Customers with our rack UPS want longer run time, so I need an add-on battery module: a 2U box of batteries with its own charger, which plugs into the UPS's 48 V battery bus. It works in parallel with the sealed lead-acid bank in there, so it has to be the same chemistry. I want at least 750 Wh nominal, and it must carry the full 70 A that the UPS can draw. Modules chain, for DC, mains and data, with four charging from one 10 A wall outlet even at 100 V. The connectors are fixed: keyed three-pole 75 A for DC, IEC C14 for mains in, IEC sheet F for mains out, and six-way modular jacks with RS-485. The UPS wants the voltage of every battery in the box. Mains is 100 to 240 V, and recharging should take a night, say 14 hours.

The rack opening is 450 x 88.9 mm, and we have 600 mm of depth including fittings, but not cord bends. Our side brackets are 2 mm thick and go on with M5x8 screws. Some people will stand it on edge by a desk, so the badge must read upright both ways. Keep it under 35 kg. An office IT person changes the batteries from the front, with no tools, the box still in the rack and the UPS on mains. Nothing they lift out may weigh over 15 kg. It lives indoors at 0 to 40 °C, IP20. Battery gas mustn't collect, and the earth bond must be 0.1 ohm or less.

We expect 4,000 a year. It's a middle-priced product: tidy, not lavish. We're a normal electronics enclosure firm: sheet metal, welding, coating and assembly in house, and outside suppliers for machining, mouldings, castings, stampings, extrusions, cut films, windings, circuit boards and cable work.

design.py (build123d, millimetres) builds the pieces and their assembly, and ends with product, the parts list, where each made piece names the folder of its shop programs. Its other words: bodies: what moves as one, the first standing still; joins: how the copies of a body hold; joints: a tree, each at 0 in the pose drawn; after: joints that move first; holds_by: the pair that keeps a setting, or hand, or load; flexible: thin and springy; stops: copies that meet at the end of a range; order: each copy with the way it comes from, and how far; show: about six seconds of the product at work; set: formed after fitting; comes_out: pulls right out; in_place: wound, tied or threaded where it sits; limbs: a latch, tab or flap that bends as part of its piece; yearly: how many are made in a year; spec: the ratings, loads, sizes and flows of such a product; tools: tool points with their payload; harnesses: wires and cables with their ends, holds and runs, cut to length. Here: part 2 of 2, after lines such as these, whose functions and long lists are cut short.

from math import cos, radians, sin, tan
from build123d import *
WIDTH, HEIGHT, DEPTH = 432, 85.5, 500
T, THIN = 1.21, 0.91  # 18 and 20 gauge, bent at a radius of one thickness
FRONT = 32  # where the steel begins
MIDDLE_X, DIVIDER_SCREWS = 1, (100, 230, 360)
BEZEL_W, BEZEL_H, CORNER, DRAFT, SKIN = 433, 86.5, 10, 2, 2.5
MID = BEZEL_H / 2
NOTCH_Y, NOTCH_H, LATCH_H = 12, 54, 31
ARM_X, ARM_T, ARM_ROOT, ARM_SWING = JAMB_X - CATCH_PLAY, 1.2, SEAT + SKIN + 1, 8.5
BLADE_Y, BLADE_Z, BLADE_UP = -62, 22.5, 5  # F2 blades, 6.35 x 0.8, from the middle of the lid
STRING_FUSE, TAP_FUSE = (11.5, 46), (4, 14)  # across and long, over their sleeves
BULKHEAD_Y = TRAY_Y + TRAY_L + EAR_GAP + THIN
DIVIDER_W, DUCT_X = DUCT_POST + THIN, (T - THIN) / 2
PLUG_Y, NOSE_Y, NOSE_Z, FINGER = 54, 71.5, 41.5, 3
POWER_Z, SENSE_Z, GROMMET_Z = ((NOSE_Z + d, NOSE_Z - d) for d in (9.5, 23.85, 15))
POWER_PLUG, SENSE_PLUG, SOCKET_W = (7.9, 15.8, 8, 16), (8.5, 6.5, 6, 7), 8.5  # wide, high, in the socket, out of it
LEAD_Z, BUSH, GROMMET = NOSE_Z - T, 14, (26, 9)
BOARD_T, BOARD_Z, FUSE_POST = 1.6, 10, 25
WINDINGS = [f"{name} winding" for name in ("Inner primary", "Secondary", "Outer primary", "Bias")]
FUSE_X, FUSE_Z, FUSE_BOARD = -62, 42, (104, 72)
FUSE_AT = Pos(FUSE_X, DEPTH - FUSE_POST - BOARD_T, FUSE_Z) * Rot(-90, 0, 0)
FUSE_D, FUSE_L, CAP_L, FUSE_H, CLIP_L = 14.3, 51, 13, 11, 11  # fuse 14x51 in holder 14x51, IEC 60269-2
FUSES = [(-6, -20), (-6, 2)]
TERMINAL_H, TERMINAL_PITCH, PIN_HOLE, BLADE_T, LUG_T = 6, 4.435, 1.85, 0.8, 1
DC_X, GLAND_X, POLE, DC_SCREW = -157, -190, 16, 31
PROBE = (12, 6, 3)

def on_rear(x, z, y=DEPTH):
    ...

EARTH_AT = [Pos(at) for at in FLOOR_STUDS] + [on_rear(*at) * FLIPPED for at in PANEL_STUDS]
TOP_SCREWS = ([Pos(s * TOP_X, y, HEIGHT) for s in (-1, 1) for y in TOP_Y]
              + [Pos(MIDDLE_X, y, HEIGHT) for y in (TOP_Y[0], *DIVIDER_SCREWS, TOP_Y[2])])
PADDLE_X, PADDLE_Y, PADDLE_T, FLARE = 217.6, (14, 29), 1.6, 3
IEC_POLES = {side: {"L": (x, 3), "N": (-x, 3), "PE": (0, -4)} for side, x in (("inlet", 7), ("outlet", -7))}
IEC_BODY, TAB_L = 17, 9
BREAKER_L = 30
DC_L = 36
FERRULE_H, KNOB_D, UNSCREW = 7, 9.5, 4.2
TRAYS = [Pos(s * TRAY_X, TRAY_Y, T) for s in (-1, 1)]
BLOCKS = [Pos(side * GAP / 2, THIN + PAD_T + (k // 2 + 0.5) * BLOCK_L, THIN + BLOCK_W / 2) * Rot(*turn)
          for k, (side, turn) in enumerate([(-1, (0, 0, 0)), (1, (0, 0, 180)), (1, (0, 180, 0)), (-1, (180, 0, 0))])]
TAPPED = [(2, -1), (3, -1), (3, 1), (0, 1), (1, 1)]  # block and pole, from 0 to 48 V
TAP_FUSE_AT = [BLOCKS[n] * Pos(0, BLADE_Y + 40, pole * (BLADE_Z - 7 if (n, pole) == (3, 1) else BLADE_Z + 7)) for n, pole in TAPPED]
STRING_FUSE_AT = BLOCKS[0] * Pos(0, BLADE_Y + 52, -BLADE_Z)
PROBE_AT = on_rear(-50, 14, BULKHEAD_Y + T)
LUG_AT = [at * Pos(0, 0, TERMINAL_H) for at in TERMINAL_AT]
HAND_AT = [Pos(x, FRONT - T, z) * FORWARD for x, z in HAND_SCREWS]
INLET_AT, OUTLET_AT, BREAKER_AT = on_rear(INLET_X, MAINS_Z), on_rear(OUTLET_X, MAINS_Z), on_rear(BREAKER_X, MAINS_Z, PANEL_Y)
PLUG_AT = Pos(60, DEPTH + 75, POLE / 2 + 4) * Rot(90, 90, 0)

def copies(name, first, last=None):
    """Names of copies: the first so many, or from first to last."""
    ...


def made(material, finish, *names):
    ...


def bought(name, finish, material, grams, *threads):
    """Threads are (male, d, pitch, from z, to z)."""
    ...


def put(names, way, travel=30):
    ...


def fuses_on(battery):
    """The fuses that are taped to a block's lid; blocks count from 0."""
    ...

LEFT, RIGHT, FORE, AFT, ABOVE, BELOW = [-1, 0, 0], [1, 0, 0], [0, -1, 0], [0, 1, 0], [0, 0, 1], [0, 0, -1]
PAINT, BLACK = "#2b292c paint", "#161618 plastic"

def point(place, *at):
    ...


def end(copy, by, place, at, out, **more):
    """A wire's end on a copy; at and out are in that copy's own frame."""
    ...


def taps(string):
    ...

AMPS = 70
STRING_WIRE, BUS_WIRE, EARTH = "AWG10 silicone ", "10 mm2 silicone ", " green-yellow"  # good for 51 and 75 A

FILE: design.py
def lug(n, angle):
    return end(f"Terminal-{n + 1}", "ring M5", LUG_AT[n], (0, 0, 0), (cos(radians(angle)), sin(radians(angle)), 0), row=FORE)


def earth(n, out):
    return {"on": f"Earth stud-{n + 1}", "by": "ring M4", "at": point(EARTH_AT[n], 0, 0, T), "out": out, "row": ABOVE if n < 3 else FORE}


def mains(side, pole):  # mains spades are sleeved, and latch on their tabs
    return end(f"Mains {side}-1", "spade 6.3", INLET_AT if side == "inlet" else OUTLET_AT, (*IEC_POLES[side][pole], -IEC_BODY - 3), BELOW)


def breaker(y):
    return end("Breaker-1", "spade 6.3", BREAKER_AT, (0, y, -BREAKER_L - 3), BELOW)


def dc_pole(y):
    return end("DC socket-1", "lead", on_rear(DC_X, FUSE_Z), (0, y, -DC_L), BELOW)


def harness(name, ends, runs, wires, holds=(), after="DC plug-1"):
    return {"name": name, "after": after, "ends": ends, "holds": dict(holds), "runs": runs, "wires": wires}


def lead(name, net, wire, amps, start, stop, length, *through, **when):
    return harness(name, {"a": start, "b": stop}, [["a", length, *through, "b"]], [[net, "a.1", "b.1", wire, amps]], **when)


def cartridge_harness(k):
    """Blocks d, a and b follow c in series, with the string's fuse in the middle; each tap has its fuse beside its blade.
    The two rows are wired side by side with their lids up, then folded together. The lead reaches the sockets from either bay."""
    side, tap = 2 * k - 1, taps(k)
    joint = ["0V", *[f"{net} blade" for net in tap[1:4]], "BUS"]

    def at(*xyz):
        return point(TRAYS[k], *xyz)

    def fuse(name, copy, place, size):
        return {name + tip: end(copy, "lead", TRAYS[k] * place, (size[0] / 2, s * size[1] / 2, 0), (0, s, 0)) for tip, s in (("in", -1), ("out", 1))}

    # High-current receptacles with a steel back-up spring, which are rated 40 A on 6 mm2
    ends = {name + pole: end(f"Battery-{4 * k + n + 1}", "spade 6.3", TRAYS[k] * BLOCKS[n], (BLADE_UP, BLADE_Y + 3, z), AFT, amps=40, mm2=6)
            for n, name in enumerate("abcd") for pole, z in (("p", BLADE_Z), ("m", -BLADE_Z))}
    ends |= fuse("fuse", f"String fuse-{k + 1}", STRING_FUSE_AT, STRING_FUSE)
    for n, place in enumerate(TAP_FUSE_AT):
        ends |= fuse(f"t{n}", f"Tap fuse-{5 * k + n + 1}", place, TAP_FUSE)
    for kind, by, z, row, mm2 in (("Power", "Powerpole 2", POWER_Z, BELOW, 6), ("Sense", "Nano-Fit 2x3", SENSE_Z, RIGHT, 0.5)):
        ends[kind.lower()] = {"on": f"{kind} socket-{k + 1}", "drawn": f"{kind} plug-{k + 1}", "by": by, "mm2": mm2,
                              "at": [DUCT_X, PLUG_Y, z[k]], "out": FORE, "row": row}
    blades = ["abcd"[n] + ("p" if pole > 0 else "m") for n, pole in TAPPED]
    holds = {"wall": {"by": f"Bushing-{k + 1}", "at": at(0, 1, LEAD_Z), "along": AFT},
             "outside": {"at": at(-side * 52, -12, LEAD_Z), "along": [side, 0, 0]},
             "near": {"at": at(0, 22, LEAD_Z), "along": AFT}, "far": {"at": at(0, 165, 32), "along": AFT}}
    runs = [["power", 82, at(-side * 92, -29, POWER_Z[k] - T), "outside", 66, at(-side * 18, -18, LEAD_Z), "wall", 21, "near",
             148, at(-3, 80, 33), "far", 123, at(-2, 190, 29), at(0, 203, 42), "cm"],
            ["sense", 80, "outside"], ["near", 110, at(-3, 75, 48), "bp"], ["bm", 120, at(3.3, 80, 33), "ap"], ["dm", 120, at(0, 230, 33), "cp"],
            ["am", 14, "fusein"], ["fuseout", 192, at(-3, 122, 20), at(-3, 200, 18), "dp"],
            *[[blade, 22, f"t{n}in"] for n, blade in enumerate(blades)],
            ["far", 95, at(4, 228, 50), "t0out"], ["far", 95, at(-4, 225, 50), "t1out"], ["far", 90, at(4, 225, 20), "t2out"],
            ["near", 70, at(-4, 70, 54), "t3out"], ["near", 80, at(4, 70, 54), "t4out"]]
    wires = [[net, a, b, STRING_WIRE + colour, AMPS / 2] for net, a, b, colour in (
        (joint[0], "cm.1", "power.2", "black"), (joint[1], "dm.1", "cp.1", "yellow"), (joint[2], "fuseout.1", "dp.1", "yellow"),
        (f"{tap[2]} fused", "am.1", "fusein.1", "yellow"), (joint[3], "bm.1", "ap.1", "yellow"), (joint[4], "bp.1", "power.1", "red"))]
    for n, blade in enumerate(blades):
        wires += [[joint[n], blade + ".1", f"t{n}in.1", "AWG24 white", 0.1], [tap[n], f"t{n}out.1", f"sense.{n + 1}", "AWG24 white", 0.1]]
    return harness(f"Cartridge {k + 1}", ends, runs, wires, holds, f"@block {4 * k + 4}")


def string_harnesses(k):
    """The leads of a bay's sockets are pulled straight through the divider, and bent by hand to the fuse and management boards."""
    def ducted(name, start, stop, length, through, wires):
        duct = [[DUCT_X, y, start["at"][2]] for y in (*DIVIDER_SCREWS, BULKHEAD_Y + 10)]
        return harness(f"String {k + 1} {name}", {"a": start, "b": stop}, [{"via": ["a", length, *duct, *through, "b"], "dressed": True}], wires)

    def pole(z):
        return end(f"Power socket-{k + 1}", "lead", Pos(DUCT_X, NOSE_Y, z), (0, POWER_PLUG[3], 0), AFT)

    plus, minus = (POWER_Z[k] + s * POWER_PLUG[1] / 4 for s in (1, -1))
    sense = end(f"Sense socket-{k + 1}", "lead", Pos(DUCT_X, NOSE_Y, SENSE_Z[k]), (0, SENSE_PLUG[3], 0), AFT, row=RIGHT, pitch=1.5)
    board = {"board": "Management board-1", "ref": f"J{k + 1}", "fitted_in_place": True, "keyed": "numbered sleeves"}
    return [ducted("plus", pole(plus), lug(k, 0), 412, [[-25, 445, plus]], [["BUS", "a.1", "b.1", STRING_WIRE + "red", AMPS / 2]]),
            ducted("minus", pole(minus), lug(4 + k, (90, 30)[k]), 398, [([-18, 440, 42], [-22, 445, 27])[k]],
                   [["0V", "a.1", "b.1", STRING_WIRE + "black", AMPS / 2]]),
            ducted("sense", sense, board, (425, 438)[k], [[10, 440, 50 - 26 * k], [24 + 12 * k, 454, 42 - 6 * k]],
                   [[net, f"a.{n}", f"b.{n}", "AWG24 white", 0.1] for n, net in enumerate(taps(k), 1)])]


HARNESSES = [
    cartridge_harness(0), cartridge_harness(1), *string_harnesses(0), *string_harnesses(1),
    harness("DC cord", {"plus": lug(3, 180), "minus": lug(7, 180), "earth": earth(2, LEFT),
                        "plug": end("DC plug-1", "mould", PLUG_AT, (0, 0, 0), BELOW, drawn="DC plug-1")},
            [["plus", 140, [-135, 440, 51], [-162, 420, 50], "split", 35, "gland"], ["minus", 140, [-135, 444, 10], [-162, 418, 26], "split"],
             ["earth", 120, [-185, 420, 18], "split"], {"via": ["gland", 295, "plug"], "cover": "sleeve"}],
            [["OUT", "plus.1", "plug.1", BUS_WIRE + "red", AMPS], ["0V", "minus.1", "plug.3", BUS_WIRE + "black", AMPS],
             ["PE", "earth.1", "plug.2", "6 mm2" + EARTH]],
            {"split": {"at": [GLAND_X, DEPTH - 25, FUSE_Z], "along": AFT}, "gland": {"by": "Gland-1", "at": [GLAND_X, DEPTH + 10, FUSE_Z], "along": AFT}}),
    lead("Socket plus", "BUS", BUS_WIRE + "red", AMPS, lug(2, 180), dc_pole(-POLE), 110, [-108, 458, 67], [-137, 438, 63]),
    lead("Socket minus", "0V", BUS_WIRE + "black", AMPS, lug(6, 150), dc_pole(POLE), 105, [-110, 452, 27], [-138, 434, 26]),
    lead("Socket earth", "PE", "6 mm2" + EARTH, 0, earth(1, AFT), dc_pole(0), 105, [-106, 426, 16], [-135, 434, 42]),
    harness("Charger output", {"charger": {"board": "Charger board-1", "ref": "J2"}, "bus": {"board": "Fuse board-1", "ref": "J9"}},
            [["charger", 85, [12, 432, 58], [-12, 440, 63], "bus"]],
            [["CHARGE", "charger.1", "bus.1", "AWG18 red", 2], ["0V", "charger.2", "bus.2", "AWG18 black", 2]]),
    harness("Probe", {"charger": {"board": "Charger board-1", "ref": "J3"},
                      "probe": end("Temperature probe-1", "lead", PROBE_AT, (PROBE[0] / 2, 0, PROBE[2] / 2), RIGHT, row=ABOVE, pitch=1.5)},
            [["charger", 125, [22, 443, 30], [6, 430, 9], [-20, 395, 10], "probe"]],
            [[net, f"charger.{n}", f"probe.{n}", "AWG26 grey", 0.01] for n, net in enumerate(("PROBE", "SET"), 1)]),
    harness("Mains", {"live": breaker(8), "neutral": mains("inlet", "N"), "outL": mains("outlet", "L"), "outN": mains("outlet", "N"),
                      "charger": {"board": "Charger board-1", "ref": "J1"}},
            [["outL", 75, [135, 438, 52], "live", 70, [180, 424, 52], "charger", 65, [188, 440, 54], "neutral", 90, [155, 452, 76], "outN"]],
            [["L", "live.1", "outL.1", "AWG16 brown", 10], ["N", "neutral.1", "outN.1", "AWG16 blue", 10],
             ["L", "live.1", "charger.1", "AWG18 brown", 2], ["N", "neutral.1", "charger.2", "AWG18 blue", 2]]),
    lead("Inlet live", "L in", "AWG16 brown", 10, mains("inlet", "L"), breaker(-8), 75, [176, 438, 64]),
    lead("Inlet earth", "PE", "AWG16" + EARTH, 0, mains("inlet", "PE"), earth(4, ABOVE), 80, [190, 454, 50], [196, 480, 41], after="Breaker nut-1"),
    lead("Outlet earth", "PE", "AWG16" + EARTH, 0, mains("outlet", "PE"), earth(5, ABOVE), 100, [124, 454, 48], [160, 484, 39], after="Breaker nut-1"),
    lead("Panel bond", "PE", "2.5 mm2" + EARTH, 0, earth(0, AFT), earth(3, BELOW), 32),
]

RELEASED = {"left latch": ARM_SWING, "right latch": ARM_SWING}
BEZEL_OFF = {**RELEASED, "bezel": 420}
UNDONE = {f"hand screw {k}": 360 * UNSCREW / 0.7 for k in (1, 2, 3)}
COVER_OFF = {**BEZEL_OFF, **UNDONE, "cover": 380}
UNPLUGGED = [{f"power plug {k}": 9, f"sense plug {k}": 7} for k in (1, 2)]

product = {
    "name": "2U rack UPS battery module, 48 V",
    "yearly": 4000,
    "pieces": {
        **made("steel DC01", PAINT, "Base", "Top cover", "Divider", "Runner", "Bulkhead", "Rear panel", "Fuse cover", "Battery cover"),
        **made("galvanised steel DX51D", "zinc steel", "Front frame", "Duct cover", "Tray"),
        **made("PC-ABS V0", "#41434f plastic", "Bezel"),
        **made("PC-ABS V0", "#050506 gloss plastic", "Gloss panel", "Insert"),
        **made("PC-ABS V0", "#222226 plastic", "Latch"),
        **made("PET", "#050506 gloss plastic", "Front label"),
        **made("PET", "#232124 plastic", "Rating label"),
        **made("PC V0", BLACK, "Cartridge lid", "Charger film"),
        **made("foam", "black rubber", "Pad"),
        **made("rubber CR", "black rubber", "Pin guard"),
        **made("FR4", "green plastic", "Charger board", "Management board", "Fuse board"),
        **made("aluminium 6063-T6", "aluminium", "Heat sink"),
        **made("copper winding", "copper", *WINDINGS),
        **made("ceramic ferrite MnZn", "#303030 plastic", "Core half"),
        "Battery": bought("sealed lead-acid battery 12 V 9 Ah, 151 x 65 x 94, F2 blades", BLACK, "ABS", 2500),
        "Coil former": bought("ETD39 coil former, 16 pins", BLACK, "PBT-GF30 V0", 10),
        "Transistor": bought("MOSFET 800 V 11 A, TO-220F, 3 W", BLACK, "epoxy", 2),
        "Rectifier": bought("ultrafast diode 400 V 10 A, TO-220F, 2 W", BLACK, "epoxy", 2),
        "Terminal": bought("board terminal with M5 stud, 85 A", "tin", "brass", 8, (True, 5, 0.8, TERMINAL_H, TERMINAL_H + 10)),
        "Fuse": bought("fuse 14x51 gR, 40 A 440 V DC, breaks 50 kA", "#e6e2d8 plastic", "ceramic", 22),
        "Fuse clip": {**bought("board clip for a fuse 14x51, 50 A, with end stop", "tin", "phosphor bronze", 3), "flexible": True},
        "String fuse": bought("in-line fuse 10x38, 50 A 500 V DC, breaks 20 kA, sleeved, with leads", "#2a4c9c plastic", "ceramic", 10),
        "Tap fuse": bought("in-line fuse 3x8, 0.25 A 250 V DC, breaks 4 kA, sleeved, with leads", "#2a4c9c plastic", "ceramic", 0.4),
        "Temperature probe": bought("NTC thermistor 10k B3435, self-adhesive, with leads", BLACK, "epoxy", 0.5),
        "Power socket": bought("keyed two-pole battery socket 45 A, snap-in", "#b02a20 plastic", "PC V0", 9),
        "Power plug": bought("keyed two-pole battery plug 45 A", "#b02a20 plastic", "PC V0", 9),
        "Sense socket": bought("six-way panel socket, 2.5 mm pitch, snap-in", BLACK, "PA6 V0", 2),
        "Sense plug": bought("six-way plug, 2.5 mm pitch", BLACK, "PA6 V0", 1),
        "Mains inlet": bought("IEC 60320 C14 inlet 250 V 10 A, snap-in", BLACK, "PA6 V0", 10),
        "Mains outlet": bought("IEC 60320 sheet F outlet 250 V 10 A, snap-in", BLACK, "PA6 V0", 12),
        "Breaker": bought("thermal circuit breaker 250 V 10 A, push to reset", BLACK, "PA6 V0", 18, (True, 10, 1, 0, 9)),
        "Breaker nut": bought("panel nut M10 x 1", "nickel", "brass", 2, (False, 10, 1, 0, 2.5)),
        "DC socket": bought("keyed three-pole DC panel socket 75 A", BLACK, "PC V0", 55),
        "DC plug": bought("keyed three-pole DC plug 75 A", BLACK, "PC V0", 80),
        "Gland": bought("cable gland M25 x 1.5", BLACK, "PA6 V0", 22, (True, 25, 1.5, 0, -9)),
        "Gland nut": bought("gland lock nut M25 x 1.5", BLACK, "PA6 V0", 4, (False, 25, 1.5, 0, 6)),
        "Bushing": bought("snap-in strain-relief bushing for a 14 mm hole", BLACK, "PA6", 1),
        "Grommet": bought("oval grommet for a slot 26 x 9", "black rubber", "rubber", 0.5),
        "Screw ferrule": bought("floating captive panel screw M4", "blackened steel", "steel", 2),
        "Hand screw": bought("floating captive panel screw M4", "blackened steel", "steel", 5, (True, 4, 0.7, -T, -T - 3.5)),
        "Rivet": {**bought("countersunk rivet 3.2 x 3.5", "blackened steel", "steel", 0.2), "set": True},
        "Case screw": bought("countersunk screw M3x5, small head, cross recess", "blackened steel", "steel", 0.3, (True, 3, 0.5, -0.8, -5)),
        "Short screw": {"bought": "ISO7045 M3x6"},
        "Long screw": {"bought": "ISO7045 M3x8"},
        "Bezel screw": {"bought": "TAPPING 2.9x9.5"},
        "Clinch nut": {"bought": "CLINCH M4"},
        "Standoff": {"bought": "STANDOFF M3x10"},
        "Long standoff": {"bought": "STANDOFF M3x25"},
        "Earth stud": {"bought": "STUD M4x10"},
        "Earth washer": {"bought": "DIN137 M4"},
        "Earth nut": {"bought": "ISO4032 M4"},
        "Spring washer": {"bought": "DIN137 M5"},
        "Terminal nut": {"bought": "ISO4032 M5"},
    },
    "bodies": {
        "case": ["Base-1"],
        "bezel": ["Bezel-1", "Gloss panel-1", "Insert-1", "Front label-1", *copies("Latch", 2), *copies("Bezel screw", 8)],
        **{f"{kind.lower()} {k}": [f"{kind}-{k}"] for kind in ("Power plug", "Sense plug") for k in (1, 2)},
        "cover": ["Battery cover-1", *copies("Screw ferrule", 3)],
        **{f"hand screw {k}": [f"Hand screw-{k}"] for k in (1, 2, 3)},
        **{f"cartridge {k}": [f"Tray-{k}", f"Cartridge lid-{k}", f"Bushing-{k}", *copies("Pad", 2 * k - 1, 2 * k),
                              *copies("Battery", 4 * k - 3, 4 * k), f"String fuse-{k}", *copies("Tap fuse", 5 * k - 4, 5 * k)] for k in (1, 2)},
    },
    "joins": [
        *[[c, "Base-1", "weld"] for c in ("Divider-1", "Bulkhead-1", *copies("Runner", 2))],  # spot welds
        *[[c, "Front frame-1", "stake"] for c in copies("Rivet", 4)],
        # All that is pressed is self-clinching: the sheet flows into a groove under a knurled head
        *[[c, "Base-1", "press"] for c in copies("Standoff", 10) + copies("Earth stud", 3)],
        *[[c, "Divider-1", "press"] for c in copies("Standoff", 11, 16)],
        *[[c, "Front frame-1", "press"] for c in copies("Clinch nut", 2)],
        *[[c, "Rear panel-1", "press"] for c in copies("Long standoff", 4) + copies("Earth stud", 4, 6)],
        *[[c, "Battery cover-1", "press"] for c in copies("Screw ferrule", 3)],
        *[[c, "Duct cover-1", "snap"] for c in copies("Power socket", 2) + copies("Sense socket", 2)],
        *[[f"Bushing-{k}", f"Tray-{k}", "snap"] for k in (1, 2)], *[[c, "Bulkhead-1", "snap"] for c in copies("Grommet", 2)],
        *[[f"Fuse clip-{k + 1}", f"Fuse-{k // 2 + 1}", "clamp"] for k in range(4)],
        ["Mains inlet-1", "Rear panel-1", "snap"], ["Mains outlet-1", "Rear panel-1", "snap"], ["Insert-1", "Bezel-1", "snap"],
        ["Front label-1", "Gloss panel-1", "glue"], ["Rating label-1", "Base-1", "glue"], ["Charger film-1", "Base-1", "glue"],
        *[[f"Battery-{k + 1}", f"{on}-{k // 4 + 1}", "glue"] for k in range(8) for on in ("Tray", "Cartridge lid")],  # double-sided tape
        *[[f"Pad-{k + 1}", f"Tray-{k // 2 + 1}", "glue"] for k in range(4)],
        *[[c, f"Battery-{n + 1}", "glue"] for n in range(8) for c in fuses_on(n)],
        ["Pin guard-1", "Fuse board-1", "glue"], ["Temperature probe-1", "Bulkhead-1", "glue"],
        *[[c, "Fuse board-1", "solder"] for c in copies("Terminal", 8) + copies("Fuse clip", 4)],
        *[[c, "Charger board-1", "solder"] for c in ("Transistor-1", "Rectifier-1", "Coil former-1")],
        *[[f"{c}-1", "Coil former-1", "glue"] for c in WINDINGS],  # tape and varnish
        ["Core half-1", "Core half-2", "glue"], ["Core half-1", "Coil former-1", "glue"],
    ],
    "limbs": [{"name": name, "of": f"Latch-{k}", "box": [[ARM_X - ARM_T - 0.4, ARM_ROOT, -LATCH_H], [PADDLE_X + 9, FRONT + 9, LATCH_H]],
               "at": [s * (ARM_X - ARM_T / 2), ARM_ROOT, MID], "axis": [0, 0, s], "range": [0, RELEASED[name]]}
              for k, s, name in zip((1, 2), (-1, 1), RELEASED)],
    "joints": [
        {"name": "bezel", "type": "slide", "on": "case", "moves": "bezel", "at": [0, FRONT, MID], "axis": FORE,
         "range": [0, BEZEL_OFF["bezel"]], "after": RELEASED, "comes_out": True, "holds_by": ["Latch-1", "Front frame-1"]},
        {"name": "cover", "type": "slide", "on": "case", "moves": "cover", "at": [0, FRONT, MID], "axis": FORE,
         "range": [0, COVER_OFF["cover"]], "after": {**BEZEL_OFF, **UNDONE}, "comes_out": True},
        *[{"name": name, "type": "screw", "on": "cover", "moves": name, "at": at.position, "axis": FORE, "pitch": 0.7,
           "range": [0, UNDONE[name]], "after": BEZEL_OFF} for name, at in zip(UNDONE, HAND_AT)],
        *[{"name": f"cartridge {k + 1}", "type": "slide", "on": "case", "moves": f"cartridge {k + 1}", "at": TRAYS[k].position,
           "axis": FORE, "range": [0, 350], "after": {**COVER_OFF, **UNPLUGGED[k]}, "comes_out": True} for k in (0, 1)],
        # A plug slides in its socket, held by the contact springs, and then hangs on its cartridge's lead
        *[{"name": name, "type": "slide", "on": f"cartridge {k + 1}", "moves": name, "at": [DUCT_X, NOSE_Y, z[k]], "axis": FORE,
           "range": [0, UNPLUGGED[k][name]], "after": COVER_OFF, "comes_out": True}
          for k in (0, 1) for name, z in zip(UNPLUGGED[k], (POWER_Z, SENSE_Z))],
    ],
    "stops": [{"joint": "bezel", "at": 0, "between": ["Bezel-1", "Base-1"]},
              {"joint": "cover", "at": 0, "between": ["Battery cover-1", "Front frame-1"]},
              *[{"joint": f"cartridge {k}", "at": 0, "between": [f"Tray-{k}", "Bulkhead-1"]} for k in (1, 2)]],
    "harnesses": HARNESSES,
    "order": [
        {"put": ["Base-1"]}, put("Runner-1", RIGHT), put("Runner-2", LEFT),
        {"group": "divider", "steps": [{"put": ["Divider-1"]}, put(copies("Standoff", 11, 16), LEFT)]},
        put("@divider", ABOVE, 100), put("Bulkhead-1", AFT, 140),
        put(copies("Standoff", 10) + copies("Earth stud", 3), BELOW),  # the chassis is coated after this step
        put(copies("Grommet", 2) + ["Temperature probe-1"], AFT),
        put("Duct cover-1", RIGHT), put(copies("Case screw", 16, 21), RIGHT),
        {"put": copies("Power socket", 2) + copies("Sense socket", 2), "path": [[0, -20, 0], [30, 0, 0], [0, 0, 90]]},
        {"group": "frame", "steps": [{"put": ["Front frame-1"]}, put(copies("Clinch nut", 2), AFT)]},
        put("@frame", FORE), put(copies("Rivet", 2), LEFT), put(copies("Rivet", 3, 4), RIGHT),
        put("Charger film-1", ABOVE, 60),
        {"group": "charger", "steps": [
            {"put": ["Charger board-1"]},
            {"group": "transformer", "steps": [
                {"put": ["Coil former-1"]},
                *[{"put": [f"{c}-1"], "in_place": "wound"} for c in WINDINGS],
                put("Core half-1", RIGHT), put("Core half-2", LEFT)]},
            put("@transformer", ABOVE, 50),
            *[step for k, device in enumerate(("Transistor", "Rectifier"), 1) for step in (
                {"group": device, "steps": [{"put": [f"Heat sink-{k}"]}, put(f"{device}-1", AFT), put(f"Long screw-{k}", AFT)]},
                put(f"@{device}", ABOVE, 50))],
            put(copies("Long screw", 3, 6), BELOW)]},
        {"put": ["@charger"], "path": [[0, 0, 10], [-20, 15, 0], [0, 0, 90]]},
        put("Management board-1", ABOVE, 90), put(copies("Short screw", 10), ABOVE, 60),
        {"group": "rear", "steps": [
            {"put": ["Rear panel-1"]},
            put(copies("Long standoff", 4) + copies("Earth stud", 4, 6), AFT),
            put(["Mains inlet-1", "Mains outlet-1", "DC socket-1", "Gland-1"], AFT, 50),
            put(["Breaker-1", "Gland nut-1"], FORE), put(["Breaker nut-1", *copies("Long screw", 7, 8)], AFT),
            put(copies("Earth washer", 5, 6), FORE), put(copies("Earth nut", 5, 6), FORE),
            {"group": "fuse board", "steps": [{"put": ["Fuse board-1"]}, put(copies("Terminal", 8), FORE),
                                              put(copies("Fuse clip", 4) + ["Pin guard-1"], AFT)]},
            put("@fuse board", FORE, 50), put(copies("Short screw", 11, 14), FORE)]},
        put("@rear", AFT, 60), put(copies("Case screw", 2), LEFT), put(copies("Case screw", 3, 4), RIGHT),
        put("DC plug-1", AFT),  # the case is wired here, before the nuts go over the lugs
        put(copies("Spring washer", 8) + ["Earth washer-4"], FORE), put(copies("Terminal nut", 8) + ["Earth nut-4"], FORE),
        put(copies("Earth washer", 3), ABOVE, 90), put(copies("Earth nut", 3), ABOVE, 90),
        put(copies("Fuse", 2), AFT), put("Fuse cover-1", AFT), put(copies("Short screw", 15, 16), AFT),
        put("Top cover-1", ABOVE), put(copies("Case screw", 5, 4 + len(TOP_SCREWS)), ABOVE), put("Rating label-1", RIGHT),
        *[step for k in (1, 2) for step in (
            {"group": f"cartridge {k}", "steps": [
                {"put": [f"Tray-{k}"]}, put(f"Bushing-{k}", FORE, 10), put(copies("Pad", 2 * k - 1, 2 * k), AFT),
                *[step for n in range(4 * k - 4, 4 * k) for step in (
                    {"group": f"block {n + 1}", "steps": [{"put": [f"Battery-{n + 1}"]}, put(fuses_on(n), LEFT if n % 4 in (1, 2) else RIGHT)]},
                    put(f"@block {n + 1}", ABOVE, 70))],
                put(f"Cartridge lid-{k}", ABOVE)]},
            put(f"@cartridge {k}", FORE, 360), put([f"Power plug-{k}", f"Sense plug-{k}"], FORE, 55))],
        {"group": "cover", "steps": [
            {"put": ["Battery cover-1"]},
            *[put([f"Screw ferrule-{k}", f"Hand screw-{k}"], FORE) for k in (1, 2, 3)]]},
        put("@cover", FORE),
        {"group": "bezel", "steps": [
            {"put": ["Bezel-1"]}, put("Gloss panel-1", FORE, 40), put(copies("Latch", 2), AFT, 40),
            put(copies("Bezel screw", 8), AFT, 45), put(["Insert-1", "Front label-1"], FORE)]},
        put("@bezel", FORE),
    ],
    "show": [{"move": RELEASED, "seconds": 0.4}, {"move": BEZEL_OFF, "seconds": 1.1}, {"move": UNDONE, "seconds": 0.8},
             {"move": COVER_OFF, "seconds": 1}, {"move": {**UNPLUGGED[0], **UNPLUGGED[1]}, "seconds": 0.4},
             {"move": {"cartridge 1": 240}, "seconds": 1.4}, {"move": {"cartridge 2": 140}, "seconds": 1}],
    "spec": {"size": [None, None, BEZEL_H], "grams": 30000, "volts": 48, "amps": AMPS, "ka": 1.2, "watts_lost": 18, "ip": "IP20",
             "mates": [["Rear panel-1", "gland hole M25"], ["Gland-1", "gland M25"], ["Fuse-1", "fuse 14x51"],
                       ["Fuse board-1", "holder 14x51", point(FUSE_AT, *FUSES[0], BOARD_T + FUSE_H), RIGHT],
                       ["Core half-1", "ETD core 39"], ["Coil former-1", "ETD bobbin 39"],
                       ["Mains inlet-1", "IEC 60320 C14"], ["Mains outlet-1", "IEC 60320 F"], ["DC socket-1", "three-pole DC plug 75 A"]],
             # Both latches, the hand screws and two plugs free a cartridge
             "swap": {"pull": FORE, "grip": "Tray-1", "release": "left latch", "live": False, "tools": False}},
}
